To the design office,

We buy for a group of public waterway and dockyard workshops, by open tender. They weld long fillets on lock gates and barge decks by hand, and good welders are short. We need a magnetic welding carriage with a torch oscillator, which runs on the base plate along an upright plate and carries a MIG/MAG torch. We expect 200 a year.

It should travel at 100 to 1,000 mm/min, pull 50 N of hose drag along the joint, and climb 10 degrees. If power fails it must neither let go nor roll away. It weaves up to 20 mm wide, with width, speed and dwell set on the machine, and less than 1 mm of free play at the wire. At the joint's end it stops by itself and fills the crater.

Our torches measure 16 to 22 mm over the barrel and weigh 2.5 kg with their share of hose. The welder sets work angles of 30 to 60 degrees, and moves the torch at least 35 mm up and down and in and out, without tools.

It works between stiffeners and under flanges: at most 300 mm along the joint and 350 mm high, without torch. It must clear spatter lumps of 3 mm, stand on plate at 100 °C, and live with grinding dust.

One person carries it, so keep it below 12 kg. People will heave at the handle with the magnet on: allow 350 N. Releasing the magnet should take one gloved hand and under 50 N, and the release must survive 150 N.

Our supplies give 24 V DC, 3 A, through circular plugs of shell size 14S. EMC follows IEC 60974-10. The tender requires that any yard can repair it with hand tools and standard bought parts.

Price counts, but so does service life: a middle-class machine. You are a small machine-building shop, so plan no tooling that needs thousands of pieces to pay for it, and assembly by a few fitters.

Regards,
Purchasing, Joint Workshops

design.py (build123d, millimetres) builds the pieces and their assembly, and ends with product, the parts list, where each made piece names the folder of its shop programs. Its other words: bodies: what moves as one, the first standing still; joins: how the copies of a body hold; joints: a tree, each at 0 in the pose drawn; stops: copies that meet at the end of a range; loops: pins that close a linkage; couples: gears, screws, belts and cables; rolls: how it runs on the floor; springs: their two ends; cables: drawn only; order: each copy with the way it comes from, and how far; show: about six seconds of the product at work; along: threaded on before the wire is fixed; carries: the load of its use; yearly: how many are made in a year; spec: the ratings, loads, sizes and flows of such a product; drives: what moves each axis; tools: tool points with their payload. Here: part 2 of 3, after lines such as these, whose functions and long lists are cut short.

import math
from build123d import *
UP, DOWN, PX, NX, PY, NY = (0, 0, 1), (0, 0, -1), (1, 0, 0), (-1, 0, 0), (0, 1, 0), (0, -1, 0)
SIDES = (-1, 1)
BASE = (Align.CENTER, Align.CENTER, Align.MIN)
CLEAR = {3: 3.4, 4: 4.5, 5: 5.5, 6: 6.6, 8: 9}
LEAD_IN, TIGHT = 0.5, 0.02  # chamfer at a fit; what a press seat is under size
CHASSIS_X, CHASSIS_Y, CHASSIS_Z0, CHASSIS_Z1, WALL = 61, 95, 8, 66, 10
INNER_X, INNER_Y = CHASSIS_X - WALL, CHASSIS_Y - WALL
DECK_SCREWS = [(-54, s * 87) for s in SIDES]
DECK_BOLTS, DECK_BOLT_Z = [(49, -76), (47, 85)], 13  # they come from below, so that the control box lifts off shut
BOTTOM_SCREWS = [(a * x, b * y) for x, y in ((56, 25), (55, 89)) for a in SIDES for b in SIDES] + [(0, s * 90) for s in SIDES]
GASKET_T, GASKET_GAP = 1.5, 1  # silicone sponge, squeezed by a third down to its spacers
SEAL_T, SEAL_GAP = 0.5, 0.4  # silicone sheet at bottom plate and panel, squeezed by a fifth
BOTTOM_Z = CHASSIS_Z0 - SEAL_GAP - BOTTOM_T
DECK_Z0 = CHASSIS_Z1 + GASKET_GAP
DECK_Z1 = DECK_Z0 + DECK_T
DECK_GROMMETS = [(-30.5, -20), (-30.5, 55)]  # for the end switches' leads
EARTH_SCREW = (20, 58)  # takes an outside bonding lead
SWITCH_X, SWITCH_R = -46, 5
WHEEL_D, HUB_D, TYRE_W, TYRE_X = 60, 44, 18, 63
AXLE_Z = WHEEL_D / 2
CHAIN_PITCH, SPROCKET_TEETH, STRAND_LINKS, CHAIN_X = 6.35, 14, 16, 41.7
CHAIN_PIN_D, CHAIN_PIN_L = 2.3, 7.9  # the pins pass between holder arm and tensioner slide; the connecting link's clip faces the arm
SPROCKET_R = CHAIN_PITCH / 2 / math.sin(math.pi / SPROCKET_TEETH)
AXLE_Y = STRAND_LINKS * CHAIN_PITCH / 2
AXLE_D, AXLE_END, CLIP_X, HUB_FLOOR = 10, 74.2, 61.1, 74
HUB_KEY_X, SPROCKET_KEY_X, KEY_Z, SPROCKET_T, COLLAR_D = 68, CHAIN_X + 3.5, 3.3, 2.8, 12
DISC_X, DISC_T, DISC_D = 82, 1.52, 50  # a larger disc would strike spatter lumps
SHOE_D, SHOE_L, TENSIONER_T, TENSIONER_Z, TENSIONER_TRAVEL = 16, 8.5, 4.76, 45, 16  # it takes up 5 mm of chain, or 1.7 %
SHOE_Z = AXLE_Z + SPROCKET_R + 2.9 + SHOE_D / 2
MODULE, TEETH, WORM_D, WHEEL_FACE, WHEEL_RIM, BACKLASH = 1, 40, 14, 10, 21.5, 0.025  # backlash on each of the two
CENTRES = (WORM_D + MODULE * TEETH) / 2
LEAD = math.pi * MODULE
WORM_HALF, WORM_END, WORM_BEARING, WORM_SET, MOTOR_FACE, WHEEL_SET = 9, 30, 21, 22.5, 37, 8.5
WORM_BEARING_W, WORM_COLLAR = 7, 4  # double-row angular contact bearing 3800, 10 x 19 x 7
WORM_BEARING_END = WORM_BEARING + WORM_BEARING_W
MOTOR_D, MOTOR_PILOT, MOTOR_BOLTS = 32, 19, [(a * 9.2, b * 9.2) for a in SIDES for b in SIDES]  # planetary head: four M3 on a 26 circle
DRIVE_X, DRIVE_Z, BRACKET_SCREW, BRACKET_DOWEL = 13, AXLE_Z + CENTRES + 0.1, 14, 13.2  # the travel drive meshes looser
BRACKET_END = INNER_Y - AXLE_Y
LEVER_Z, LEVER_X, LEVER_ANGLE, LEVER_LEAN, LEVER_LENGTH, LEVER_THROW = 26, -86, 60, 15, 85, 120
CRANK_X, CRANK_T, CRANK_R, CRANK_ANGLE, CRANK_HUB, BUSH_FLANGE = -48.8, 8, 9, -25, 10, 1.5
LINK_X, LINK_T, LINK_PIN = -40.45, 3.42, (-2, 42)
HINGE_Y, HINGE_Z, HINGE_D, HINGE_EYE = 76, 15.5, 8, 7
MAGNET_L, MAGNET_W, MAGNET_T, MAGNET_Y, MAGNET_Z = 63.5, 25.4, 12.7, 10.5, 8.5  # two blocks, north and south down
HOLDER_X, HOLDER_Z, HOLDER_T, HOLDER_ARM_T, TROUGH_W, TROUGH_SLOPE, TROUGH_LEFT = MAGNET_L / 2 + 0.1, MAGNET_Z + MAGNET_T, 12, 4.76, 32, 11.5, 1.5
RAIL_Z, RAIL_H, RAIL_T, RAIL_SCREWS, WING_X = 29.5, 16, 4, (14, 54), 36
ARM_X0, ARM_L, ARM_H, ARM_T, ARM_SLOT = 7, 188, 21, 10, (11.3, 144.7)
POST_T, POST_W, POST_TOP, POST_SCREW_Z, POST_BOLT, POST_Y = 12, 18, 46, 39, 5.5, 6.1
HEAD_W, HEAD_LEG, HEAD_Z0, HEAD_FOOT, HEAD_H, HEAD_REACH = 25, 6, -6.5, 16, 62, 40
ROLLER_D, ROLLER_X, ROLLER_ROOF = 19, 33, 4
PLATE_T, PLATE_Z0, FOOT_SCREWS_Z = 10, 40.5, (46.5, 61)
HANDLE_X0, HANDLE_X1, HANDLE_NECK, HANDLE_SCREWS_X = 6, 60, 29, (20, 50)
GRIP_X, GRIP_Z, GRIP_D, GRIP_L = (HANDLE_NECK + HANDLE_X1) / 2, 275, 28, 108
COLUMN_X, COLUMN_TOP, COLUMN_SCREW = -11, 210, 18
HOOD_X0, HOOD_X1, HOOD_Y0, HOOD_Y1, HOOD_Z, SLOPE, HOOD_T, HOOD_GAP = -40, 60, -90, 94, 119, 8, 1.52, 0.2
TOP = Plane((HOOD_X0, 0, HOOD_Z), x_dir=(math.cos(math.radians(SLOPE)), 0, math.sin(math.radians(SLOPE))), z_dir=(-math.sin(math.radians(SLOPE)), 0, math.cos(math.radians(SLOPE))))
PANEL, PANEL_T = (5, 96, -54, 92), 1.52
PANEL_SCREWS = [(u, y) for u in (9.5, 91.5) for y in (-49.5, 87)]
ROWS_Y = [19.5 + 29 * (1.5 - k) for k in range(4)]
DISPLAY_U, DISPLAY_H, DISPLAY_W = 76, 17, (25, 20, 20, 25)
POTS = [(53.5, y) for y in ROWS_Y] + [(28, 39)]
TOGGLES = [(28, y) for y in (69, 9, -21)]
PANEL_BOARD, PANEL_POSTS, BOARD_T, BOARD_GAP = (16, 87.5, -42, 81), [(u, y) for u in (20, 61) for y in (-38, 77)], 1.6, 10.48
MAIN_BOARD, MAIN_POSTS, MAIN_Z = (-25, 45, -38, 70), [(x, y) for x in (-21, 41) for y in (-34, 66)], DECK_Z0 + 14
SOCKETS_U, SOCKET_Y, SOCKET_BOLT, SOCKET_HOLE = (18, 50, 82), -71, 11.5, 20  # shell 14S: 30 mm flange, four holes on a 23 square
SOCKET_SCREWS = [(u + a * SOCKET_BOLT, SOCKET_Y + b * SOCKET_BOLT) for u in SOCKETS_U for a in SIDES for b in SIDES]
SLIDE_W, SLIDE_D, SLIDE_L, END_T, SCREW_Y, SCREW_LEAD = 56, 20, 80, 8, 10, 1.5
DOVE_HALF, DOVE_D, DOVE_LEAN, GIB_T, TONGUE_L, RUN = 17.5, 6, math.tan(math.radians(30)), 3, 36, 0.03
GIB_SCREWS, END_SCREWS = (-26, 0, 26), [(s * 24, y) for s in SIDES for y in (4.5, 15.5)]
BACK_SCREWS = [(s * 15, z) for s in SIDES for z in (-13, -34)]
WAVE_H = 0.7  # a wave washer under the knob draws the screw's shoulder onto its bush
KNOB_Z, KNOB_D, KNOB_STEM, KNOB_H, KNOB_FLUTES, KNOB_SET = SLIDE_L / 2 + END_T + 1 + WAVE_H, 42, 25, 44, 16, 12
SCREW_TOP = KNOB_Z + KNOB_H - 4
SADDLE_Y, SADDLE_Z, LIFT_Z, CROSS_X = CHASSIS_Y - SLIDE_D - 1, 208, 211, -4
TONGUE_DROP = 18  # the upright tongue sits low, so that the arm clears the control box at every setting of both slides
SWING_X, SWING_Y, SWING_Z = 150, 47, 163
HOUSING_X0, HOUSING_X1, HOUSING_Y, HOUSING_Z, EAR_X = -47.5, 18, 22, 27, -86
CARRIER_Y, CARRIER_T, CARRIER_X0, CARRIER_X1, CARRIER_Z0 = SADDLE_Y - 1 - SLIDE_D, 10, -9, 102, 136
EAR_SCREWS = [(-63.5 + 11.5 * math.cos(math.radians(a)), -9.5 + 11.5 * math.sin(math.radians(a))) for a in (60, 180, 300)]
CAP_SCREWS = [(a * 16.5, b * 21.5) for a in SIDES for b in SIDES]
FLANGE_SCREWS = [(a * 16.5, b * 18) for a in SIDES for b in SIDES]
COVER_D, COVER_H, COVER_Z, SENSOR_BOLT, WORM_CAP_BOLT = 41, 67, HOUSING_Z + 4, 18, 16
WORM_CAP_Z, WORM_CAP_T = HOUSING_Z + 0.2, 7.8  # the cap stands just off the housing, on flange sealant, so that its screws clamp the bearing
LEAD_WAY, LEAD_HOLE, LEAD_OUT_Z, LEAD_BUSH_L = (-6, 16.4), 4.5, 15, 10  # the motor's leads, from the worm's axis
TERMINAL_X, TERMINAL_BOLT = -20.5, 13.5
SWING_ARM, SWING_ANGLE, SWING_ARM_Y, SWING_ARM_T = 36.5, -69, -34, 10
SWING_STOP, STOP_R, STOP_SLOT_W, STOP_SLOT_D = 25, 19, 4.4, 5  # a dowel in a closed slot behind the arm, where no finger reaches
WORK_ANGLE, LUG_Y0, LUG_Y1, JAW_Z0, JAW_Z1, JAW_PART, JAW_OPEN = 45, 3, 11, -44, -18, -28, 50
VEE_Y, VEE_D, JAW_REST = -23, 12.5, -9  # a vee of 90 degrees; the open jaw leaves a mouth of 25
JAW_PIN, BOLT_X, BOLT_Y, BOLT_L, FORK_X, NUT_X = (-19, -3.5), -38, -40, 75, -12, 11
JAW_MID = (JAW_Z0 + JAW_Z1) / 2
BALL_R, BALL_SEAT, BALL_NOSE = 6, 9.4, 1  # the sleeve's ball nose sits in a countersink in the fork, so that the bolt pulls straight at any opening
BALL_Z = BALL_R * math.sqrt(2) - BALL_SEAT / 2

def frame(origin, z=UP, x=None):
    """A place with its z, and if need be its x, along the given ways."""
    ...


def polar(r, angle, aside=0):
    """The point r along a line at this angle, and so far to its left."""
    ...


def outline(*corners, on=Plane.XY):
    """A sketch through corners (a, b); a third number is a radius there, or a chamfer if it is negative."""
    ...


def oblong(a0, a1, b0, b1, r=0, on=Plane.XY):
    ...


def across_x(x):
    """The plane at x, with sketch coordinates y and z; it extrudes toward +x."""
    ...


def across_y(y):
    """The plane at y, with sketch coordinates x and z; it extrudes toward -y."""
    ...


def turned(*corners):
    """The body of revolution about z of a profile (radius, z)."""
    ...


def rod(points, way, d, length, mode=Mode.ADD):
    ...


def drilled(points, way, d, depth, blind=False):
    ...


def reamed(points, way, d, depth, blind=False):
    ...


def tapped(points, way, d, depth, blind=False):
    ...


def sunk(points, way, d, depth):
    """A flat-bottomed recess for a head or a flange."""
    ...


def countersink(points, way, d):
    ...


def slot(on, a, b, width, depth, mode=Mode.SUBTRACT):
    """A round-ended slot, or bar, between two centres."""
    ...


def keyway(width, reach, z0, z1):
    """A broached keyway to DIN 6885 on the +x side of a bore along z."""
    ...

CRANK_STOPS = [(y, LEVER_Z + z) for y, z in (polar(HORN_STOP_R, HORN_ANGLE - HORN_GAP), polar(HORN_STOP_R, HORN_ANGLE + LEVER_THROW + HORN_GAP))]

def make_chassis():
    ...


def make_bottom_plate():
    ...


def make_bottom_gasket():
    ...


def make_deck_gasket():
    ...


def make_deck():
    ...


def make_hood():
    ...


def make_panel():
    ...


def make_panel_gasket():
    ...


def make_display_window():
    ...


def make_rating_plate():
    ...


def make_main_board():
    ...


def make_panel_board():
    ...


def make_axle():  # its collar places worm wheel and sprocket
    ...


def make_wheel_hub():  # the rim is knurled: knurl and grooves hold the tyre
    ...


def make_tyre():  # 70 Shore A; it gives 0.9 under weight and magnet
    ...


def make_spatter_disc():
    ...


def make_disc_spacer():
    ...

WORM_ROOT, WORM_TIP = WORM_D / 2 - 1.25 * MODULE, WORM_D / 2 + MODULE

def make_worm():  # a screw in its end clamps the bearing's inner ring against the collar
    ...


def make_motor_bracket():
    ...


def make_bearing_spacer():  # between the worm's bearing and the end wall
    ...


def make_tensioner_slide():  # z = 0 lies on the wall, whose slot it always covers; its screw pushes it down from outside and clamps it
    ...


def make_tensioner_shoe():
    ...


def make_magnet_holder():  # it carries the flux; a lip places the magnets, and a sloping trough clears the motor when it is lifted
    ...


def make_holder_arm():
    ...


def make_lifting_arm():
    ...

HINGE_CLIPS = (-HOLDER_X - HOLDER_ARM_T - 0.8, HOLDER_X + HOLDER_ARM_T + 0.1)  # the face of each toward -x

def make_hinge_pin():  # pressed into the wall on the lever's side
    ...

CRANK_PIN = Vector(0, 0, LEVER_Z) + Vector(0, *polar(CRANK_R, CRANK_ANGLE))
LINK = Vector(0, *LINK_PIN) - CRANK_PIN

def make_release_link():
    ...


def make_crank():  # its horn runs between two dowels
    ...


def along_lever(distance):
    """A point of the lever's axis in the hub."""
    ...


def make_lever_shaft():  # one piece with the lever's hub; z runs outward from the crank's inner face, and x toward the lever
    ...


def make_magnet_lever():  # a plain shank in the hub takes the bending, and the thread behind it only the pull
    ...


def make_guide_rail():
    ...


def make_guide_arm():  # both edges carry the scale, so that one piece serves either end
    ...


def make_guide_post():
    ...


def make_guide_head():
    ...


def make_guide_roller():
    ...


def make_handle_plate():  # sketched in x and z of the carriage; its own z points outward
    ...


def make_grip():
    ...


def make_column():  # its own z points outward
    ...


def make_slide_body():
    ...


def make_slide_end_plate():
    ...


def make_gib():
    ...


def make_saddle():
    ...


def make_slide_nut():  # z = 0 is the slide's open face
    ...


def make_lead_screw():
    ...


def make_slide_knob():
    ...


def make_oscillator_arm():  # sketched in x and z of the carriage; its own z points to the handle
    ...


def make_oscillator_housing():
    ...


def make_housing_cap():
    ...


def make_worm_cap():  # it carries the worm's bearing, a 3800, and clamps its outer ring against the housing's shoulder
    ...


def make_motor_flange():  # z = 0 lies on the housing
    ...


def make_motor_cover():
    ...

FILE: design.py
def make_swing_shaft():  # non-magnetic, for the sensor's diametric magnet; z is y of the carriage, from the worm's plane
    front, back, half = SWING_ARM_Y + 0.3, HOUSING_Y + 3.5, WHEEL_FACE / 2
    with BuildPart() as part:
        turned((0, front), (6, front, -LEAD_IN), (6, SWING_ARM_Y + SWING_ARM_T), (7.5, SWING_ARM_Y + SWING_ARM_T, -LEAD_IN), (7.5, -17), (6, -17), (6, -half, -LEAD_IN), (5, -half),
               (5, HOUSING_Y + 0.05), (4.8, HOUSING_Y + 0.05), (4.8, HOUSING_Y + 1.15), (5, HOUSING_Y + 1.15), (5, back, -LEAD_IN), (0, back))
        slot(across_x(KEY_Z), (0, -2), (0, 9), 3, 3)
        slot(Plane(Vector(math.cos(a := math.radians(180 - SWING_ANGLE)), math.sin(a), 0) * 3.5, x_dir=UP, z_dir=(math.cos(a), math.sin(a), 0)), (SWING_ARM_Y + 3, 0), (SWING_ARM_Y + 7, 0), 4, 3)
        tapped([(0, 0, front)], UP, 5, 11, blind=True)
        sunk([(0, 0, back)], DOWN, 6.1, 3)
    return part.part


def make_swing_arm():
    sweep = SWING_STOP - math.degrees((STOP_SLOT_W - 4) / 2 / STOP_R)
    stop_slot = Pos(0, 0, SWING_ARM_T) * SlotArc(CenterArc((0, 0), STOP_R, -sweep, 2 * sweep), STOP_SLOT_W)
    with BuildPart() as part:
        with BuildSketch() as plan:
            Circle(14)
            with Locations((SWING_ARM, 0)):
                Circle(12)
            add(outline((0, -12), (SWING_ARM, -12), (SWING_ARM, 12), (0, 12)))
            fillet([v for v in plan.vertices() if abs(math.hypot(v.X, v.Y) - 14) < 0.01 and abs(v.Y) > 1], 3.5)
        extrude(amount=SWING_ARM_T)
        extrude(stop_slot, STOP_SLOT_D, dir=DOWN, mode=Mode.SUBTRACT)
        reamed([(0, 0, SWING_ARM_T)], DOWN, 12, SWING_ARM_T)
        keyway(4, 7.8, 0, SWING_ARM_T)
        tapped([(SWING_ARM, 0, SWING_ARM_T)], DOWN, 6, SWING_ARM_T)
    return part.part


# ---------------------------------------------------------------- torch clamp

def make_insulating_bush():
    with BuildPart() as part:
        turned((0, 0), (8.9, 0, -0.3), (8.9, 2.5), (4.95, 2.5), (4.95, 8.2, -0.3), (0, 8.2))
        drilled([(0, 0, 8.2)], DOWN, 6.1, 8.2)
    return part.part


def make_insulating_washer():
    with BuildPart() as part:
        turned((0, 0), (12, 0), (12, 2), (0, 2))
        drilled([(0, 0, 2)], DOWN, 10, 2)
    return part.part


def make_clamp_base():
    level, (px, py) = Plane.XY.offset(JAW_Z0), JAW_PIN
    with BuildPart() as part:
        extrude(outline((-49, -47, 0.5), (JAW_PART, -47), (JAW_PART, VEE_Y - VEE_D), (JAW_PART - VEE_D, VEE_Y, 3.5), (JAW_PART, VEE_Y + VEE_D), (JAW_PART, LUG_Y0, 5),
                        (JAW_REST, LUG_Y0), (JAW_REST, LUG_Y1), (-41, LUG_Y1, 1), (-41, -9, 3.5), (-49, -9, 0.5), on=level), JAW_Z1 - JAW_Z0)
        extrude(outline((JAW_PART - VEE_D / 2, VEE_Y + VEE_D / 2), (JAW_PART + py - 5.5 - VEE_Y - VEE_D, py - 5.5, 3.5), (px + 5.5, py - 5.5, 5.4), (px + 5.5, LUG_Y0, 3.5),
                        (px + 9.5, LUG_Y0), (px + 9.5, LUG_Y1), (JAW_PART - VEE_D / 2, LUG_Y1), on=Plane.XY.offset(JAW_MID)), 4, both=True)
        with BuildSketch(across_y(LUG_Y1)):
            Circle(12)
            add(outline((-39, JAW_Z1 - 1), (JAW_REST, JAW_Z1 - 1), (JAW_REST, JAW_Z1 + 0.3), (2, JAW_Z1 + 0.3), (2, -14, 5), (8.5, -8.4), (-7.4, 9.4), (-34, JAW_Z1, 5), (-39, JAW_Z1)))
        extrude(amount=LUG_Y1 - LUG_Y0)
        extrude(oblong(-50, JAW_PART, -48, BOLT_Y + 7.5, on=Plane.XY.offset(JAW_MID)), 3.6, both=True, mode=Mode.SUBTRACT)
        reamed([(0, LUG_Y1, 0)], NY, 10, LUG_Y1 - LUG_Y0)
        sunk([(0, LUG_Y0, 0)], PY, 18, 4)
        reamed([(px, py, JAW_MID + 4)], DOWN, 5.1, 8)
        sunk([(BOLT_X, BOLT_Y, JAW_Z1)], DOWN, 11, JAW_Z1 - JAW_MID - 6.4)
        drilled([(BOLT_X, BOLT_Y, JAW_Z1)], DOWN, 6.1, JAW_Z1 - JAW_MID)
        tapped([(BOLT_X, BOLT_Y, JAW_Z0)], UP, 5, JAW_MID - JAW_Z0)
    return part.part


def make_clamp_jaw():  # its flat face presses the torch into the base's vee, and a lip on the fork keeps the eye bolt in
    (px, py), face, lip = JAW_PIN, JAW_PART + 1.5, 2.5
    heel = [(px + a, py + b) for a, b in (polar(along, -JAW_OPEN, LUG_Y0 - py) for along in (14, -2.5))]  # this edge lies on the base when the jaw is open
    with BuildPart() as part:
        extrude(outline((JAW_PART, -51.5, 0.5), (FORK_X + lip, -51.5), (FORK_X + lip, -50.5), (FORK_X, -50.5 + lip, 3.5), (FORK_X, -31, 3.5), (0, -27, 2), (0, -7, 0.5), (*heel[0], 3.3), (*heel[1], 6),
                        (px - 5, py + 5.5, 5), (face, py - 2), (-20, -12, 3.5), (face, -42), (JAW_PART, -45), on=Plane.XY.offset(JAW_Z0)), JAW_Z1 - JAW_Z0)
        extrude(oblong(JAW_PART, 1, py - 9.5, LUG_Y0, on=Plane.XY.offset(JAW_MID)), 4.1, both=True, mode=Mode.SUBTRACT)
        extrude(oblong(JAW_PART, 1, -53, -31.5, on=Plane.XY.offset(JAW_MID)), 3.4, both=True, mode=Mode.SUBTRACT)
        countersink([(FORK_X, BOLT_Y, JAW_MID)], NX, BALL_SEAT)
        reamed([(px, py, JAW_Z1)], DOWN, 5 - TIGHT, JAW_Z1 - JAW_Z0)
        drilled([(-19, -33, JAW_Z1)], DOWN, 3, 3, blind=True)
    return part.part


NUT_D, NUT_RIM, NUT_H = 42, 10, 17


def make_clamp_nut():  # the rim is knurled
    with BuildPart() as part:
        turned((0, 0), (8, 0, -LEAD_IN), (8, NUT_RIM - 4), (12, NUT_RIM), (NUT_D / 2, NUT_RIM, -0.8), (NUT_D / 2, NUT_H, -0.8), (0, NUT_H))
        tapped([(0, 0, NUT_H)], DOWN, 6, NUT_H)
    return part.part


SLEEVE_L, SLEEVE_FLANGE = 16, 1.6
SPRING_D, SPRING_WIRE, SPRING_FREE, SPRING_COILS, SPRING_SEAT = 10.4, 1.1, 31, 8, FORK_X + SLEEVE_FLANGE


def make_spring_sleeve():  # the spring keeps its ball nose in the fork's seat and holds the torch while it is set; done up, the nut clamps through it
    with BuildPart() as part:
        with Locations((0, 0, BALL_Z)):
            Sphere(BALL_R)
        rod([(0, 0, -BALL_NOSE)], UP, 3 * BALL_R, BALL_NOSE + SLEEVE_FLANGE, Mode.INTERSECT)
        turned((0, 0), (3.9, 0), (3.9, SLEEVE_L, -0.2), (0, SLEEVE_L))
        drilled([(0, 0, SLEEVE_L)], DOWN, 6.2, SLEEVE_L + BALL_NOSE)
    return part.part


def make_clamp_spring():
    return make_ring(SPRING_D - 2 * SPRING_WIRE, SPRING_D, NUT_X - SPRING_SEAT)


# ---------------------------------------------------------------- bought parts

def make_ring(bore, outside, length):
    with BuildPart() as part:
        turned((bore / 2, 0), (outside / 2, 0), (outside / 2, length), (bore / 2, length))
    return part.part


def hexagon(flats, z, length, mode=Mode.ADD):
    with BuildSketch(Plane.XY.offset(z)) as sketch:
        RegularPolygon(flats / 2, 6, major_radius=False)
    extrude(sketch.sketch, length, mode=mode)


def make_cap_screw(d, length):  # ISO 4762
    head, key = {3: (5.5, 2.5), 4: (7, 3), 5: (8.5, 4), 6: (10, 5), 8: (13, 6)}[d]
    with BuildPart() as part:
        turned((0, -length), (d / 2, -length, -0.12 * d), (d / 2, 0), (head / 2, 0), (head / 2, d, -0.1 * d), (0, d))
        hexagon(key, d, -0.55 * d, Mode.SUBTRACT)
    return part.part


def make_button_screw(d, length):  # ISO 7380
    head, key, high = {3: (5.7, 2, 1.65), 4: (7.6, 2.5, 2.2), 5: (9.5, 3, 2.75), 6: (10.5, 4, 3.3), 8: (14, 5, 4.4)}[d]
    with BuildPart() as part:
        turned((0, -length), (d / 2, -length, -0.12 * d), (d / 2, 0), (head / 2, 0), (head / 2, 0.2 * high), (0.4 * head, 0.68 * high), (0.63 * key, high), (0, high))
        hexagon(key, high, -0.6 * high, Mode.SUBTRACT)
    return part.part


def make_flat_screw(d, length):  # ISO 10642
    with BuildPart() as part:
        turned((0, -length), (d / 2, -length, -0.1 * d), (d / 2, -0.62 * d), (1.12 * d, 0), (0, 0))
        hexagon({3: 2, 4: 2.5}[d], 0, -0.44 * d, Mode.SUBTRACT)
    return part.part


def make_set_screw(d, length):  # ISO 4026
    with BuildPart() as part:
        turned((0, -length), (d / 2, -length, -0.12 * d), (d / 2, 0), (0, 0))
        hexagon(d / 2, 0, -0.4 * d, Mode.SUBTRACT)
    return part.part


def make_shoulder_screw():  # ISO 7379, 6 x 10 with an M5 end
    with BuildPart() as part:
        turned((0, -19.4), (2.5, -19.4, -0.5), (2.5, -10), (3, -10), (3, 0), (5, 0), (5, 4.5, -0.4), (0, 4.5))
        hexagon(3, 4.5, -2.5, Mode.SUBTRACT)
    return part.part


def make_wing_screw():  # DIN 316, M6 x 25
    with BuildPart() as part:
        turned((0, -25), (3, -25, -0.6), (3, 0), (6.5, 0), (5, 8, 1.5), (0, 8))
        for s in SIDES:
            extrude(outline((s * 3, 2), (s * 7, 2), (s * 17.5, 11, 4), (s * 11, 18, 4), (s * 3, 7), on=Plane.XZ), 1.3, both=True)
    return part.part


def make_work_angle_lever():  # ratchet clamping lever, M6 x 20; its arm points along x
    with BuildPart() as part:
        turned((0, -20), (3, -20, -0.6), (3, 0), (5, 0), (5, 5), (7, 5), (7, 22, -1), (0, 22))
        extrude(outline((0, 12), (6, 12), (45, 21, 3), (45, 29, 3), (6, 20), (0, 20), on=Plane.XZ), 4, both=True)
    return part.part


def make_nut(d, flats, high):
    with BuildPart() as part:
        hexagon(flats, 0, high)
        Cylinder(d / 2, high, align=BASE, mode=Mode.SUBTRACT)
    return part.part


def make_clinch_nut(d, shank, body, high):
    with BuildPart() as part:
        turned((d / 2, -0.9), (shank / 2, -0.9), (shank / 2, 0), (body / 2, 0), (body / 2, high), (d / 2, high))
    return part.part


def make_dowel(d, length):  # ISO 2338, ISO 8734
    with BuildPart() as part:
        turned((0, 0), (d / 2, 0, -0.1 * d), (d / 2, length, -0.1 * d), (0, length))
    return part.part


def make_pull_dowel():  # DIN 7979, 5 x 16; the thread opens outward
    with BuildPart() as part:
        turned((1.5, 0), (2.5, 0, -0.3), (2.5, 16, -0.5), (0, 16), (0, 6), (1.5, 6))
    return part.part


def make_disc_spring():  # DIN 2093, at its fitted height
    high = CRANK_X + INNER_X - BUSH_FLANGE
    with BuildPart() as part:
        turned((5.1, 0), (10, high - 0.5), (10, high), (5.1, 0.5))
    return part.part


def make_key(size, length):  # DIN 6885 A; it stands on x = 0, along z
    with BuildPart() as part:
        slot(across_x(0), (0, (size - length) / 2), (0, (length - size) / 2), size, size, Mode.ADD)
    return part.part


def make_e_clip(groove, outside):  # DIN 6799
    with BuildPart() as part:
        turned((groove / 2, 0), (outside / 2, 0), (outside / 2, 0.7), (groove / 2, 0.7))
        extrude(outline((0, -0.42 * groove), (outside, -0.42 * groove), (outside, 0.42 * groove), (0, 0.42 * groove)), 0.7, mode=Mode.SUBTRACT)
    return part.part


def make_circlip():  # DIN 471, for a shaft of 10
    with BuildPart() as part:
        turned((4.8, 0), (6.8, 0), (6.8, 1), (4.8, 1))
        extrude(oblong(-8, 0, -0.6, 0.6), 1, mode=Mode.SUBTRACT)
    return part.part


def make_flanged_bush(bore, outside, length, flange, thick):  # z = 0 is the underside of the flange
    with BuildPart() as part:
        turned((bore / 2, -length), (outside / 2, -length, -0.3), (outside / 2, 0), (flange / 2, 0), (flange / 2, thick), (bore / 2, thick))
    return part.part


def make_lip_seal():
    with BuildPart() as part:
        turned((7.5, 0), (14, 0), (14, 4), (12.8, 4), (12.8, 1.2), (9, 1.2), (9, 3.6), (7.5, 3.6))
    return part.part


def tooth_gap(z):
    """The worm wheel's gap at a height z: an involute, shifted and turned as the worm's thread runs round the throat."""
    pitch, wrap = MODULE * TEETH / 2, math.asin(2 * z / WORM_D)
    root, tip, shift = CENTRES - math.sqrt((WORM_TIP + MODULE / 4) ** 2 - z ** 2), WHEEL_RIM + 0.2, WORM_D / 2 * (1 - math.cos(wrap))
    flanks = []
    for s in SIDES:
        slope = math.tan(math.radians(20)) * math.cos(wrap) + s * math.sin(wrap) * MODULE / WORM_D
        involute = lambda r: math.tan(a := math.acos(min(pitch / math.hypot(1, slope) / r, 1))) - a
        half = lambda r: (LEAD / 4 + BACKLASH / 2 - shift * slope) / pitch + involute(r) - involute(pitch)
        flanks.append([(*polar(r, math.degrees(wrap / TEETH + s * half(r))), z) for r in (root, (root + tip) / 2, tip)])
    left, right = flanks
    return Wire([Edge.make_three_point_arc(*left), Edge.make_line(left[-1], right[-1]), Edge.make_three_point_arc(*right[::-1]), Edge.make_line(right[0], left[0])])


def make_worm_wheel():  # throated, so that it bears along a line
    half, hub, throat = WHEEL_FACE / 2, WHEEL_FACE / 2 + 7, WORM_D / 2 - MODULE
    gap = Solid.make_loft([tooth_gap(k * (half + 0.2) / 2) for k in range(-2, 3)])
    with BuildPart() as part:
        turned((AXLE_D / 2, -half, -LEAD_IN), (WHEEL_RIM, -half), (WHEEL_RIM, half), (10, half), (10, hub, -LEAD_IN), (AXLE_D / 2, hub, -LEAD_IN))
        Torus(CENTRES, throat, mode=Mode.SUBTRACT)
        add([Rot(0, 0, 360 * k / TEETH) * gap for k in range(TEETH)], mode=Mode.SUBTRACT)
        keyway(3, KEY_Z + 3.1, -half, hub)
        rod([(-10, 0, WHEEL_SET)], PX, 4, 6, Mode.SUBTRACT)
    return part.part


def make_sprocket():
    half = SPROCKET_T / 2
    with BuildPart() as part:
        turned((5, -half, -LEAD_IN), (15.6, -half, -0.6), (15.6, half, -0.6), (10, half), (10, 8.5), (5, 8.5, -LEAD_IN))
        gap = outline((SPROCKET_R - 1.7, -1.7, 1.65), (SPROCKET_R + 0.2, -1.7), (17, -2.9), (17, 2.9), (SPROCKET_R + 0.2, 1.7), (SPROCKET_R - 1.7, 1.7, 1.65))
        for k in range(SPROCKET_TEETH):
            extrude(Rot(0, 0, 360 * k / SPROCKET_TEETH) * gap, 1.5, both=True, mode=Mode.SUBTRACT)
        keyway(3, KEY_Z + 3.1, -half, 8.5)
        rod([(-10, 0, 5.5)], PX, 4, 6, Mode.SUBTRACT)
    return part.part


def make_chain():  # x is y of the carriage
    half = SPROCKET_TEETH // 2
    pins = [(AXLE_Y + SPROCKET_R * math.sin(math.pi * k / half), -SPROCKET_R * math.cos(math.pi * k / half)) for k in range(half)]
    pins += [(AXLE_Y - CHAIN_PITCH * k, SPROCKET_R) for k in range(STRAND_LINKS)]
    pins += [(-a, -b) for a, b in pins]
    with BuildPart() as part:
        with BuildSketch(Plane.XY.offset(1.6), Plane.XY.offset(-3.4)):
            SlotCenterToCenter(2 * AXLE_Y, 2 * SPROCKET_R + 4)
            SlotCenterToCenter(2 * AXLE_Y, 2 * SPROCKET_R - 4, mode=Mode.SUBTRACT)
            with Locations(*pins):
                Circle(2.9)
        extrude(amount=1.8)
        rod([(a, b, -1.6) for a, b in pins], UP, 3.3, 3.2)
        rod([(a, b, -CHAIN_PIN_L / 2) for a, b in pins], UP, CHAIN_PIN_D, CHAIN_PIN_L)
    return part.part


def make_gearmotor(head, can, length, socket=False):  # z = 0 is the face of its planetary head
    pilot = MOTOR_PILOT / 2 - 0.01
    with BuildPart() as part:
        turned((4.1, -2), (pilot, -2, -0.3), (pilot, 0), (MOTOR_D / 2, 0), (MOTOR_D / 2, head), (can / 2, head), (can / 2, length, -1), (0, length), (0, 8), (4.1, 8))
        rod([(a, b, 0) for a, b in MOTOR_BOLTS], UP, 3, 7.5, Mode.SUBTRACT)
        if socket:  # six ways, keyed, with the lead's plug in it
            extrude(oblong(-can / 2 - 6, 0, -7, 7, on=Plane.XY.offset(length - 7)), 5)
    return part.part


def make_gearmotor_shaft():
    with BuildPart() as part:
        turned((0, -19), (3.995, -19, -0.4), (3.995, -2), (4.07, -2), (4.07, 8), (0, 8))
        extrude(oblong(3.5, 5, -4, 4, on=Plane.XY.offset(-19)), 14, mode=Mode.SUBTRACT)
    return part.part


def make_magnet():
    with BuildPart() as part:
        Box(MAGNET_L, MAGNET_W, MAGNET_T, align=BASE)
    return part.part


def make_angle_sensor():
    with BuildPart() as part:
        slot(Plane.XY, (-SENSOR_BOLT, 0), (SENSOR_BOLT, 0), 9, 3, Mode.ADD)
        turned((0, 0), (14.5, 0), (14.5, 11, -1), (0, 11))
        Cylinder(9, 5, align=BASE, mode=Mode.SUBTRACT)
        rod([(s * SENSOR_BOLT, 0, 0) for s in SIDES], UP, CLEAR[3], 3, Mode.SUBTRACT)
    return part.part


def terminal_key(half):
    return outline((-half, -8.5), (half, -8.5, -1.5), (half, 8.5, -1.5), (-half, 8.5), on=Plane.XY.offset(10))


def make_terminal():  # five ways, 3.5 apart, along y; the leads of motor and sensor end in its base
    with BuildPart() as part:
        slot(Plane.XY, (0, -TERMINAL_BOLT), (0, TERMINAL_BOLT), 7, 3, Mode.ADD)
        extrude(oblong(-4.5, 4.5, -10, 10), 10)
        extrude(terminal_key(3 - TIGHT), -6, mode=Mode.SUBTRACT)
        rod([(0, s * TERMINAL_BOLT, 0) for s in SIDES], UP, CLEAR[3], 3, Mode.SUBTRACT)
    return part.part


def make_terminal_plug():  # on the grey cable
    with BuildPart() as part:
        extrude(oblong(-4.5, 4.5, -9.5, 9.5, on=Plane.XY.offset(10)), 9)
        extrude(terminal_key(3), -6)
    return part.part


def make_gland():  # M12 x 1.5
    with BuildPart() as part:
        turned((3.5, -8), (6, -8), (6, 5.5), (8.35, 5.5), (8.35, 16), (6, 22), (3.5, 22))
        hexagon(15, 0, 3.5)
        Cylinder(3.5, 4, align=BASE, mode=Mode.SUBTRACT)
    return part.part


def make_switch_plug():  # angled; it is pushed onto the switch's keyed inner end after that is screwed in
    with BuildPart() as part:
        turned((0, -30), (4.4, -30, 1), (4.4, -18), (3.2, -18), (3.2, -24), (0, -24))
        rod([(0, 0, -27)], PX, 5, 12)
    return part.part


def make_end_switch():
    with BuildPart() as part:
        turned((0, -24), (3.2, -24), (3.2, -15), (4, -15), (4, 0), (SWITCH_R, 0), (SWITCH_R, 6, -0.5), (2.55, 6), (2.55, -6), (0, -6))
    return part.part


def make_end_switch_plunger():  # pressed right in, it still stands out beyond the wing screw
    with BuildPart() as part:
        turned((0, -4), (2.5, -4), (2.5, 26), (8, 26, 1), (8, 31, 2.5), (0, 31))
    return part.part


def make_socket():
    with BuildPart() as part:
        extrude(oblong(-15, 15, -15, 15, 3), 2.5)
        turned((0, -11), (9.5, -11), (9.5, 0), (11.1, 0), (11.1, 17, -0.6), (8.5, 17), (8.5, 8), (0, 8))
        rod([(a * SOCKET_BOLT, b * SOCKET_BOLT, 0) for a in SIDES for b in SIDES], UP, 3.2, 2.5, Mode.SUBTRACT)
    return part.part


def coupling_grooves(z, length):
    with Locations((0, 0, z)), PolarLocations(13.8, 24):
        Cylinder(1, length, align=BASE, mode=Mode.SUBTRACT)


def make_socket_cap():
    with BuildPart() as part:
        turned((11.1, 5.5), (13.3, 5.5), (13.3, 22, 2), (1.5, 22), (1.5, 23), (3, 23), (3, 24.2, 1), (0, 24.2), (0, 17), (11.1, 17))
        coupling_grooves(5.5, 10)
    return part.part


def make_plug():  # MS3106, shell 14S, with its cable clamp
    with BuildPart() as part:
        turned((11.1, 5.5), (13.3, 5.5), (13.3, 21, 1.5), (10.5, 21), (10.5, 29), (11, 29), (11, 33), (9.8, 33), (9.8, 41), (10.3, 41), (10.3, 45), (8.5, 49), (7.5, 61, 1), (5, 61), (5, 50), (0, 50),
               (0, 8), (8.4, 8), (8.4, 17), (11.1, 17))
        coupling_grooves(5.5, 11)
        for s in SIDES:
            extrude(oblong(-3, 3, s * 6.5, s * 12, 1, Plane.XY.offset(53)), 7)
    return part.part


def make_bend_guard():
    ribs = [c for z in range(62, 78, 3) for c in ((4.3, z), (5, z + 1), (5, z + 2))]
    with BuildPart() as part:
        turned((3.6, 50), (5, 50), (5, 61), *ribs, (4.3, 80), (3.6, 80))
    return part.part


def bead_chain(cap_u, screw_u, *hanging):
    """Beads between an eyelet on a cap's rivet and one on a flange screw, through points of the carriage."""
    top, low = (cap_u, SOCKET_Y, 22.2), (screw_u, SOCKET_Y - SOCKET_BOLT, 2.5)
    points = [Vector(p) for p in hanging]
    ends = []
    for eye, toward in ((top, points[0]), (low, points[-1])):
        near = TOP.to_local_coords(toward) - Vector(eye)
        ends.append(TOP.from_local_coords(Vector(eye) + Vector(near.X, near.Y, 0).normalized() * 4.6 + Vector(0, 0, 1.6)))
    path = Edge.make_spline([ends[0], *points, ends[1]])
    count = round(path.length / 3.9)
    beads = [path.position_at(k / count) for k in range(count + 1)]
    with BuildPart() as part:
        for eye in (top, low):
            add(TOP.location * Pos(eye) * make_ring(3.2, 8.6, 0.6))
        links = [Solid.make_cylinder(0.5, (b - a).length, Plane(a, z_dir=b - a)) for a, b in zip(beads, beads[1:])]
        add([Pos(p) * Solid.make_sphere(1.5) for p in beads] + links)
    return part.part


def make_supply_cap_chain():
    return bead_chain(SOCKETS_U[0], SOCKETS_U[0] - SOCKET_BOLT, (-38, -69, 143.6), (-42.6, -67, 134), (-42.8, -66, 112), (-42.8, -67, 93), (-42.8, -72, 87), (-42.8, -76, 94), (-42.8, -77, 114), (-42.4, -79.5, 122.5))


def make_trigger_cap_chain():
    return bead_chain(SOCKETS_U[1], SOCKETS_U[1] - SOCKET_BOLT, (5, -83, 149.6), (4, -90.5, 141), (4, -92.3, 125), (3.5, -92.3, 108), (-2.5, -92.3, 100), (-9, -92.3, 108), (-9.5, -92.2, 121), (-7, -90.5, 127.6))


def make_potentiometer():  # 9 mm, M7 bushing; z = 0 is the panel's underside
    with BuildPart() as part:
        extrude(oblong(-5.6, 5.6, -4.8, 4.8), -BOARD_GAP)
        turned((3.05, 0), (3.5, 0), (3.5, 6), (3.05, 6))
    return part.part


def make_potentiometer_shaft():
    with BuildPart() as part:
        turned((0, 0), (3, 0), (3, 14, -0.4), (0, 14))
        extrude(oblong(-3, -1.5, -3, 3, on=Plane.XY.offset(8)), 6, mode=Mode.SUBTRACT)
    return part.part


def fluted_knob(d, skirt, high):
    with BuildPart() as part:
        turned((3.7, 4), (skirt / 2, 4), (skirt / 2, 6), (d / 2, 7.5), (d / 2 - 0.4, high, 1), (0, high), (0, 14), (3, 14), (3, 6.5), (3.7, 6.5))
        extrude(oblong(-3.2, -1.5, -3, 3, on=Plane.XY.offset(8.5)), 6)
        with Locations((0, 0, 8)), PolarLocations(d / 2 + 1, 10, start_angle=18):
            Cylinder(1.9, high, align=BASE, mode=Mode.SUBTRACT)
        extrude(outline((d / 2 - 1, -1.5), (skirt / 2 + 1.5, 0), (d / 2 - 1, 1.5), on=Plane.XY.offset(4)), 3)
    return part.part


def make_setting_knob():
    return fluted_knob(14, 15, 17)


def make_speed_knob():
    return fluted_knob(16, 22, 20)


def make_knob_cap():
    with BuildPart() as part:
        turned((0, 0), (6.4, 0), (6.4, 0.8, 0.5), (0, 0.8))
    return part.part


def make_toggle_switch():  # M6 bushing; z = 0 is the panel's underside
    with BuildPart() as part:
        extrude(oblong(-4, 4, -6.5, 6.5), -BOARD_GAP)
        turned((0, 0), (3, 0), (3, 7), (1.2, 7), (1.6, 19, 1.2), (0, 19))
    return part.part


def make_toggle_boot():
    with BuildPart() as part:
        turned((0, 0), (7, 0), (7, 1), (5.4, 1), (5.4, 6.5, 1), (2.4, 12, 0.4), (0, 12))
        hexagon(11.5, 1, 3.5)
        Cylinder(3, 7 - PANEL_T, align=BASE, mode=Mode.SUBTRACT)
        Cylinder(1.5, 12, align=BASE, mode=Mode.SUBTRACT)
    return part.part


def make_grommet():  # slit, so that the lead's plug passes the bare hole first
    bore, r, lip, groove = 1.5, 5.5, 7.3, 3.4
    with BuildPart() as part:
        turned((bore, -groove - 1.5), (lip, -groove - 1.5), (lip, -groove), (r, -groove), (r, 0), (lip, 0), (lip, 2, 1), (bore, 2))
    return part.part


def make_eye_bolt():  # DIN 444 LB, M6 x 75: threaded almost up to the eye
    with BuildPart() as part:
        rod([(0, -3.5, 0)], PY, 14, 7)
        turned((0, 0), (3, 0), (3, BOLT_L, -0.6), (0, BOLT_L))
        rod([(0, -3.5, 0)], PY, 6.1, 7, Mode.SUBTRACT)
    return part.part


# ---------------------------------------------------------------- places

def axle_at(end, x, way=1):
    """On an axle, with z along it and x up."""
    return frame((x, end * AXLE_Y, AXLE_Z), (way, 0, 0), UP)


def on_top(u, y, h=0):
    return TOP.location * Pos(u, y, h)


def on_panel(u, y, h=0):
    return on_top(u, y, SEAL_GAP + h)


def switch_at(end):
    return frame((SWITCH_X, end * (CHASSIS_Y + RAIL_T / 2), RAIL_Z), (0, end, 0))


def post_at(end):
    return frame((ARM_X0 + ARM_L, end * (CHASSIS_Y + POST_Y), RAIL_Z), PX, PY)


def head_at(end):
    return Pos(ARM_X0 + ARM_L + POST_T, end * (CHASSIS_Y + POST_Y), RAIL_Z + HEAD_Z0)


def point(place, *local):
    return tuple((place * Pos(*local)).position)


CORNERS = [(end, side) for end in SIDES for side in SIDES]
DRIVE = frame((DRIVE_X, -AXLE_Y, DRIVE_Z), PY, DOWN)
LEVER_SHAFT = frame((CRANK_X + CRANK_T, 0, LEVER_Z), NX, (0, *polar(1, LEVER_ANGLE)))
LEVER_WAY = tuple(Vector(point(LEVER_SHAFT, *along_lever(1))) - Vector(point(LEVER_SHAFT, *along_lever(0))))
TENSIONER = frame((INNER_X, 0, TENSIONER_Z), NX, UP)
SHOE = TENSIONER * Pos(SHOE_Z - TENSIONER_Z, 0, TENSIONER_T)
LIFT = Pos(COLUMN_X, SADDLE_Y + 1, LIFT_Z)
CROSS = frame((CROSS_X, SADDLE_Y - 1, SADDLE_Z), NX, DOWN)
SLIDES = (LIFT, CROSS)
END_PLATES = (Pos(0, 0, SLIDE_L / 2), Location((0, 0, -SLIDE_L / 2), (0, 180, 0)))
HOUSING = Pos(SWING_X, SWING_Y, SWING_Z)
SWING_WORM = HOUSING * Pos(-CENTRES, 0, 0)
WORMS = (DRIVE, SWING_WORM)
SWING_SHAFT = HOUSING * frame((0, 0, 0), PY, NX)
TERMINAL = HOUSING * frame((TERMINAL_X, HOUSING_Y, 0), PY, PX)
SWING_WAY = (math.cos(math.radians(SWING_ANGLE)), 0, math.sin(math.radians(SWING_ANGLE)))
SWING = HOUSING * frame((0, SWING_ARM_Y, 0), PY, SWING_WAY)
CLAMP = Location((SWING_X + SWING_ARM * SWING_WAY[0], 0, SWING_Z + SWING_ARM * SWING_WAY[2]), (0, -WORK_ANGLE, 0))
BOLT_WAY, TORCH_WAY = [tuple(Vector(point(CLAMP, *w)) - CLAMP.position) for w in (PX, UP)]
NORMAL = tuple(TOP.z_dir)
GIB_SCREW_X = -DOVE_HALF - (DOVE_D / 2 + 1.52) * DOVE_LEAN + 0.02

if __name__ == "__main__":
    m3x6, m3x8, m6x10, m4x10 = make_button_screw(3, 6), make_button_screw(3, 8), make_button_screw(6, 10), make_button_screw(4, 10)
    m3x12, m4x8, m4x12, m5x12 = make_cap_screw(3, 12), make_button_screw(4, 8), make_cap_screw(4, 12), make_cap_screw(5, 12)
    m4x5_set, m4x4_set, m4x8_set, m4x10_flat = make_set_screw(4, 5), make_set_screw(4, 4), make_set_screw(4, 8), make_flat_screw(4, 10)
    wheel_washer, wheel_screw, disc_screw = make_ring(4.3, 15, 1.2), make_button_screw(4, 12), make_button_screw(4, 20)
    outer_6000, inner_6000, outer_3800, inner_3800 = make_ring(15.7, 26, 8), make_ring(10, 15.1, 8), make_ring(13.5, 19, WORM_BEARING_W), make_ring(10, 12.9, WORM_BEARING_W)
    axle, hub, tyre, disc, spacer, sprocket, circlip = make_axle(), make_wheel_hub(), make_tyre(), make_spatter_disc(), make_disc_spacer(), make_sprocket(), make_circlip()
    worm, worm_wheel, motor_shaft, short_key, long_key = make_worm(), make_worm_wheel(), make_gearmotor_shaft(), make_key(3, 8), make_key(3, 14)
    rail, arm, post, head, roller, shoulder_screw = make_guide_rail(), make_guide_arm(), make_guide_post(), make_guide_head(), make_guide_roller(), make_shoulder_screw()
    body, end_plate, gib, nut, lead_screw, knob = make_slide_body(), make_slide_end_plate(), make_gib(), make_slide_nut(), make_lead_screw(), make_slide_knob()
    lever_bush, slide_bush, big_washer, m6_washer = make_flanged_bush(10.03, 12, 4.8, 16, BUSH_FLANGE), make_flanged_bush(8.02, 10, 3.4, 15, 1), make_ring(5.3, 15, 1.2), make_ring(6.4, 12, 1.6)
    pot, pot_shaft, pot_nut, setting_knob, toggle, boot = make_potentiometer(), make_potentiometer_shaft(), make_nut(7, 10, 2), make_setting_knob(), make_toggle_switch(), make_toggle_boot()
    window, socket, socket_cap, magnet, hinge_clip = make_display_window(), make_socket(), make_socket_cap(), make_magnet(), make_e_clip(6, 12)
    end_switch, plunger, wing_screw, m5_nut, link_pin = make_end_switch(), make_end_switch_plunger(), make_wing_screw(), make_nut(5, 8, 4.7), make_dowel(5, 10)

    main_post, panel_post, m6x16, m4_washer = make_ring(3, 4.2, 14), make_ring(3, 4.2, 12), make_button_screw(6, 16), make_ring(4.3, 9, 0.8)
    grommet, clinch_nut, deck_nut, switch_plug = make_grommet(), make_clinch_nut(3, 4.2, 6.3, 1.5), make_clinch_nut(4, 5.4, 7.9, 2), make_switch_plug()
    assembly = Compound(children=[
        Location() * make_chassis(),  # Chassis-1
        Pos(0, 0, CHASSIS_Z0 - (SEAL_GAP + SEAL_T) / 2) * make_bottom_gasket(),  # Bottom gasket-1
        Pos(0, 0, BOTTOM_Z) * make_bottom_plate(),  # Bottom plate-1
        *[frame((x, y, BOTTOM_Z), DOWN) * m3x6 for x, y in BOTTOM_SCREWS],  # Bottom screw
        frame((-CHASSIS_X, *EARTH_SCREW), NX) * m4x8,  # Earth screw-1
        *[switch_at(e) * end_switch for e in SIDES],  # End switch
        *[switch_at(e) * plunger for e in SIDES],  # End switch plunger
        *[frame(switch_at(e).position, (0, e, 0), UP) * switch_plug for e in SIDES],  # End switch plug

        *[axle_at(e, 0) * axle for e in SIDES],  # Axle
        *[axle_at(e, s * (CHASSIS_X - 8), s) * outer_6000 for e, s in CORNERS],  # Axle bearing outer ring
        *[axle_at(e, s * (CHASSIS_X - 8), s) * inner_6000 for e, s in CORNERS],  # Axle bearing inner ring
        *[axle_at(e, s * CLIP_X, s) * circlip for e, s in CORNERS],  # Axle circlip
        *[axle_at(e, s * HUB_KEY_X) * Pos(KEY_Z, 0, 0) * short_key for e, s in CORNERS],  # Hub key
        *[axle_at(e, s * TYRE_X, s) * hub for e, s in CORNERS],  # Wheel hub
        *[axle_at(e, s * TYRE_X, s) * tyre for e, s in CORNERS],  # Tyre
        *[axle_at(e, -AXLE_END, -1) * wheel_washer for e in SIDES],  # Wheel washer
        *[axle_at(e, -AXLE_END - 1.2, -1) * wheel_screw for e in SIDES],  # Wheel screw
        *[axle_at(e, AXLE_END) * spacer for e in SIDES],  # Disc spacer
        *[axle_at(e, DISC_X) * disc for e in SIDES],  # Spatter disc
        *[axle_at(e, DISC_X + DISC_T) * disc_screw for e in SIDES],  # Disc screw
        *[axle_at(e, CHAIN_X) * sprocket for e in SIDES],  # Sprocket
        *[axle_at(e, SPROCKET_KEY_X) * Pos(KEY_Z, 0, 0) * short_key for e in SIDES],  # Sprocket key
        *[axle_at(e, CHAIN_X) * frame((-10, 0, 5.5), NX) * m4x5_set for e in SIDES],  # Sprocket set screw
        frame((CHAIN_X, 0, AXLE_Z), PX, PY) * make_chain(),  # Chain-1
        TENSIONER * make_tensioner_slide(),  # Tensioner slide-1
        SHOE * make_tensioner_shoe(),  # Tensioner shoe-1
        SHOE * Pos(0, 0, SHOE_L - 2.5) * m4x10,  # Shoe screw-1
        frame((CHASSIS_X, 0, TENSIONER_Z), PX) * m6_washer,  # Tensioner washer-1
        frame((CHASSIS_X + 1.6, 0, TENSIONER_Z), PX) * m6x16,  # Tensioner screw-1

        *[place * worm_wheel for place in (axle_at(-1, DRIVE_X, -1), SWING_SHAFT)],  # Worm wheel
        *[place * Pos(KEY_Z, 0, 3.5) * long_key for place in (axle_at(-1, DRIVE_X, -1), SWING_SHAFT)],  # Worm wheel key
        *[place * frame((-10, 0, WHEEL_SET), NX) * m4x5_set for place in (axle_at(-1, DRIVE_X, -1), SWING_SHAFT)],  # Worm wheel set screw
        *[place * worm for place in WORMS],  # Worm
        *[place * frame((7.5, 0, WORM_SET), PX) * m4x4_set for place in WORMS],  # Worm set screw
        *[place * Pos(0, 0, -WORM_BEARING_END) * outer_3800 for place in WORMS],  # Worm bearing outer ring
        *[place * Pos(0, 0, -WORM_BEARING_END) * inner_3800 for place in WORMS],  # Worm bearing inner ring
        *[place * frame((0, 0, -WORM_BEARING_END), DOWN) * m6_washer for place in WORMS],  # Worm end washer
        *[place * frame((0, 0, -WORM_BEARING_END - 1.6), DOWN) * m6x10 for place in WORMS],  # Worm end screw
        DRIVE * Pos(0, 0, MOTOR_FACE) * make_gearmotor(33, 31.8, 94, socket=True),  # Travel gearmotor-1
        DRIVE * Pos(0, 0, MOTOR_FACE) * motor_shaft,  # Travel gearmotor shaft-1
        *[place * frame((a, b, MOTOR_FACE - 6), DOWN) * m3x12 for place in WORMS for a, b in MOTOR_BOLTS],  # Motor screw
        Pos(DRIVE_X, -AXLE_Y, DRIVE_Z) * make_motor_bracket(),  # Motor bracket-1
        DRIVE * Pos(0, 0, -BRACKET_END) * make_bearing_spacer(),  # Bearing spacer-1
        frame((DRIVE_X, -CHASSIS_Y, DRIVE_Z - BRACKET_DOWEL), PY) * make_pull_dowel(),  # Bracket dowel-1
        *[frame((DRIVE_X + s * BRACKET_SCREW, 4.4 - CHASSIS_Y, DRIVE_Z), NY) * m4x12 for s in SIDES],  # Bracket screw

        Location() * make_magnet_holder(),  # Magnet holder-1
        frame((HOLDER_X, 0, 0), PX, PY) * make_holder_arm(),  # Holder arm-1
        frame((-HOLDER_X - HOLDER_ARM_T, 0, 0), PX, PY) * make_lifting_arm(),  # Lifting arm-1
        *[Pos(0, MAGNET_Y + s * MAGNET_W / 2, MAGNET_Z) * magnet for s in SIDES],  # Magnet
        frame((0, HINGE_Y, HINGE_Z), PX) * make_hinge_pin(),  # Hinge pin-1
        *[frame((x, HINGE_Y, HINGE_Z), PX, UP) * hinge_clip for x in HINGE_CLIPS],  # Hinge clip
        frame((LINK_X, *LINK_PIN), PX) * link_pin,  # Holder pin-1
        frame(CRANK_PIN + (LINK_X, 0, 0), PX, LINK) * make_release_link(),  # Release link-1
        frame((CRANK_X, 0, LEVER_Z), PX, PY) * make_crank(),  # Crank-1
        frame(CRANK_PIN + (LINK_X + LINK_T, 0, 0), NX) * link_pin,  # Crank pin-1
        Pos(CRANK_X + CRANK_T / 2, 0, LEVER_Z - CRANK_HUB) * make_dowel(4, 2 * CRANK_HUB),  # Cross pin-1
        *[frame((-CHASSIS_X, *stop), PX) * make_dowel(6, 20) for stop in CRANK_STOPS],  # Crank stop
        frame((-CHASSIS_X, 0, LEVER_Z), NX) * lever_bush,  # Lever bush-1
        frame((-INNER_X, 0, LEVER_Z), PX) * lever_bush,  # Lever bush-2
        frame((BUSH_FLANGE - INNER_X, 0, LEVER_Z), PX) * make_disc_spring(),  # Lever disc spring-1
        LEVER_SHAFT * make_lever_shaft(),  # Lever shaft-1
        frame((LEVER_X, 0, LEVER_Z), LEVER_WAY) * make_magnet_lever(),  # Magnet lever-1

        Pos(0, 0, (CHASSIS_Z1 + DECK_Z0 - GASKET_T) / 2) * make_deck_gasket(),  # Deck gasket-1
        *[Pos(x, y, CHASSIS_Z1) * make_ring(4.1, 8, GASKET_GAP) for x, y in DECK_SCREWS + DECK_BOLTS],  # Gasket spacer
        Pos(0, 0, DECK_Z0) * make_deck(),  # Deck-1
        *[Pos(x, y, DECK_Z1) * m4x10 for x, y in DECK_SCREWS],  # Deck screw
        *[Pos(x, y, DECK_Z1) * deck_nut for x, y in DECK_BOLTS],  # Deck clinch nut
        *[frame((x, y, DECK_BOLT_Z), DOWN) * make_cap_screw(4, 60) for x, y in DECK_BOLTS],  # Deck bolt
        *[Pos(x, y, DECK_Z1) * grommet for x, y in DECK_GROMMETS],  # Deck grommet
        Location() * make_hood(),  # Hood-1
        *[on_top(u, y, -HOOD_T) * Rot(180, 0, 0) * clinch_nut for u, y in PANEL_SCREWS + SOCKET_SCREWS],  # Clinch nut
        frame((HOOD_X0, 5, 94), NX, NY) * make_rating_plate(),  # Rating plate-1
        *[Pos(x, y, DECK_Z0) * main_post for x, y in MAIN_POSTS],  # Main board standoff
        Pos(0, 0, MAIN_Z) * make_main_board(),  # Main board-1
        *[Pos(x, y, MAIN_Z + BOARD_T) * m3x6 for x, y in MAIN_POSTS],  # Main board screw
        on_top(0, 0, (SEAL_GAP - SEAL_T) / 2) * make_panel_gasket(),  # Panel gasket-1
        on_panel(0, 0) * make_panel(),  # Panel-1
        *[on_panel(u, y, PANEL_T) * m3x6 for u, y in PANEL_SCREWS],  # Panel screw
        *[on_panel(DISPLAY_U, y, -2) * window for y in ROWS_Y],  # Display window
        *[on_panel(u, y, PANEL_T) * Rot(180, 0, 0) * panel_post for u, y in PANEL_POSTS],  # Panel board standoff
        on_panel(0, 0, -BOARD_GAP - BOARD_T) * make_panel_board(),  # Panel board-1
        *[on_panel(u, y, -BOARD_GAP - BOARD_T) * Rot(180, 0, 0) * m3x6 for u, y in PANEL_POSTS],  # Panel board screw
        *[on_panel(u, y) * pot for u, y in POTS],  # Potentiometer
        *[on_panel(u, y) * pot_shaft for u, y in POTS],  # Potentiometer shaft
        *[on_panel(u, y, PANEL_T) * pot_nut for u, y in POTS],  # Potentiometer nut
        *[on_panel(u, y) * setting_knob for u, y in POTS[:4]],  # Setting knob
        on_panel(*POTS[4]) * make_speed_knob(),  # Speed knob-1
        on_panel(*POTS[4], 20) * make_knob_cap(),  # Speed knob cap-1
        *[on_panel(u, y) * toggle for u, y in TOGGLES],  # Toggle switch
        *[on_panel(u, y, PANEL_T) * boot for u, y in TOGGLES],  # Toggle boot
        *[on_top(u, SOCKET_Y) * socket for u in SOCKETS_U],  # Socket
        *[on_top(u, y, 3.1 if k in (0, 4) else 2.5) * m3x6 for k, (u, y) in enumerate(SOCKET_SCREWS)],  # Socket screw
        *[on_top(u, SOCKET_Y) * socket_cap for u in SOCKETS_U[:2]],  # Socket cap
        Location() * make_supply_cap_chain(),  # Supply cap chain-1
        Location() * make_trigger_cap_chain(),  # Trigger cap chain-1
        on_top(SOCKETS_U[2], SOCKET_Y) * make_plug(),  # Oscillator plug-1
        on_top(SOCKETS_U[2], SOCKET_Y) * make_bend_guard(),  # Bend guard-1

        *[frame((0, e * (CHASSIS_Y - RAIL_T / 2), RAIL_Z), (0, e, 0), PX) * rail for e in SIDES],  # Guide rail
        *[frame((x, e * (CHASSIS_Y + RAIL_T / 2), RAIL_Z), (0, e, 0)) * m4x10_flat for e in SIDES for x in RAIL_SCREWS],  # Rail screw
        *[frame((ARM_X0, e * CHASSIS_Y, RAIL_Z), (0, e, 0), PX) * arm for e in SIDES],  # Guide arm
        *[frame((WING_X, e * (CHASSIS_Y + ARM_T), RAIL_Z), (0, e, 0)) * m6_washer for e in SIDES],  # Wing screw washer
        *[frame((WING_X, e * (CHASSIS_Y + ARM_T + 1.6), RAIL_Z), (0, e, 0), UP) * wing_screw for e in SIDES],  # Wing screw
        *[post_at(e) * post for e in SIDES],  # Guide post
        *[post_at(e) * Pos(0, s * POST_BOLT, POST_T - 5.5) * m4x12 for e, s in CORNERS],  # Post screw
        *[head_at(e) * head for e in SIDES],  # Guide head
        *[post_at(e) * Pos(0, POST_SCREW_Z, POST_T + HEAD_LEG) * m6_washer for e in SIDES],  # Head washer
        *[post_at(e) * Pos(0, POST_SCREW_Z, POST_T + HEAD_LEG + 1.6) * m6x16 for e in SIDES],  # Head screw
        *[head_at(e) * Pos(ROLLER_X, 0, HEAD_FOOT - ROLLER_ROOF - 9.95) * roller for e in SIDES],  # Guide roller
        *[head_at(e) * frame((ROLLER_X, 0, HEAD_FOOT - ROLLER_ROOF - 10), DOWN) * shoulder_screw for e in SIDES],  # Roller screw
        *[head_at(e) * Pos(ROLLER_X, 0, HEAD_FOOT) * m5_nut for e in SIDES],  # Roller nut

        frame((0, -CHASSIS_Y, 0), NY, PX) * make_handle_plate(),  # Handle plate-1
        *[frame((x, -CHASSIS_Y - 4.5, z), NY) * m5x12 for x in HANDLE_SCREWS_X for z in FOOT_SCREWS_Z],  # Handle screw
        frame((GRIP_X, -CHASSIS_Y, GRIP_Z), PY) * make_grip(),  # Grip-1
        frame((GRIP_X, -CHASSIS_Y - PLATE_T, GRIP_Z), NY) * make_ring(8.4, 16, 1.6),  # Grip washer-1
        frame((GRIP_X, -CHASSIS_Y - PLATE_T - 1.6, GRIP_Z), NY) * make_cap_screw(8, 25),  # Grip screw-1
        frame((COLUMN_X, CHASSIS_Y, 0), PY, NX) * make_column(),  # Column-1
        *[frame((COLUMN_X + s * COLUMN_SCREW, CHASSIS_Y + 4.5, z), PY) * m5x12 for s in SIDES for z in FOOT_SCREWS_Z],  # Column screw

        *[place * body for place in SLIDES],  # Slide body
        *[LIFT * frame((x, SLIDE_D + 4.5, z), PY) * m5x12 for x, z in BACK_SCREWS],  # Slide screw
        *[CROSS * frame((x, SLIDE_D + 4, z), PY) * m5x12 for x, z in BACK_SCREWS],  # Slide screw
        *[place * gib for place in SLIDES],  # Gib
        *[place * frame((GIB_SCREW_X - 8, DOVE_D / 2, z), NX) * m4x8_set for place in SLIDES for z in GIB_SCREWS],  # Gib screw, thread lock
        *[place * end * end_plate for place in SLIDES for end in END_PLATES],  # Slide end plate
        *[place * end * Pos(x, y, END_T - 3.3) * m3x12 for place in SLIDES for end in END_PLATES for x, y in END_SCREWS],  # End plate screw
        *[place * end * frame((0, SCREW_Y, 1), DOWN) * slide_bush for place in SLIDES for end in END_PLATES],  # Slide bush
        *[place * Pos(0, SCREW_Y, SLIDE_L / 2 + END_T) * slide_bush for place in SLIDES],  # Slide bush
        Pos(COLUMN_X, SADDLE_Y, SADDLE_Z) * make_saddle(),  # Saddle-1
        frame((COLUMN_X, SADDLE_Y + 1, SADDLE_Z - TONGUE_DROP), PY, UP) * nut,  # Slide nut-1
        frame((COLUMN_X, SADDLE_Y - 1, SADDLE_Z), NY, PX) * nut,  # Slide nut-2
        *[place * Pos(0, SCREW_Y, 0) * lead_screw for place in SLIDES],  # Lead screw
        *[place * Pos(0, SCREW_Y, KNOB_Z - WAVE_H) * make_ring(8.3, 14.5, WAVE_H) for place in SLIDES],  # Knob wave washer
        *[place * Pos(0, SCREW_Y, KNOB_Z) * knob for place in SLIDES],  # Slide knob
        *[place * frame((0, SCREW_Y + 8.3, KNOB_Z + KNOB_SET), PY) * m4x5_set for place in SLIDES],  # Knob set screw
        *[place * Pos(0, SCREW_Y, SCREW_TOP) * m4_washer for place in SLIDES],  # Knob washer
        *[place * Pos(0, SCREW_Y, SCREW_TOP + 0.8) * m4x8 for place in SLIDES],  # Knob screw

        frame((0, CARRIER_Y, 0), NY, PX) * make_oscillator_arm(),  # Oscillator arm-1
        *[frame((SWING_X + x, CARRIER_Y - 5, SWING_Z + z), NY) * m4x12 for x, z in EAR_SCREWS],  # Housing screw
        HOUSING * make_oscillator_housing(),  # Oscillator housing-1
        HOUSING * frame((HOUSING_X1, 0, 0), PX, PY) * make_housing_cap(),  # Housing cap-1
        *[HOUSING * frame((HOUSING_X1 + 6.5, a, b), PX) * m3x12 for a, b in CAP_SCREWS],  # Cap screw
        SWING_WORM * frame((0, 0, -WORM_CAP_Z), DOWN, PX) * make_worm_cap(),  # Worm cap-1
        *[SWING_WORM * frame((0, s * WORM_CAP_BOLT, -WORM_CAP_Z - WORM_CAP_T), DOWN) * make_button_screw(3, 12) for s in SIDES],  # Worm cap screw
        SWING_WORM * Pos(0, 0, HOUSING_Z) * make_motor_flange(),  # Motor flange-1
        *[SWING_WORM * Pos(a, b, COVER_Z) * m3x8 for a, b in FLANGE_SCREWS],  # Flange screw
        SWING_WORM * Pos(*LEAD_WAY, COVER_Z - LEAD_BUSH_L) * make_ring(3, LEAD_HOLE + TIGHT, LEAD_BUSH_L),  # Lead bush-1
        SWING_WORM * Pos(0, 0, MOTOR_FACE) * make_gearmotor(26, 27.7, 57),  # Swing gearmotor-1
        SWING_WORM * Pos(0, 0, MOTOR_FACE) * motor_shaft,  # Swing gearmotor shaft-1
        SWING_WORM * Pos(0, 0, COVER_Z) * make_motor_cover(),  # Motor cover-1
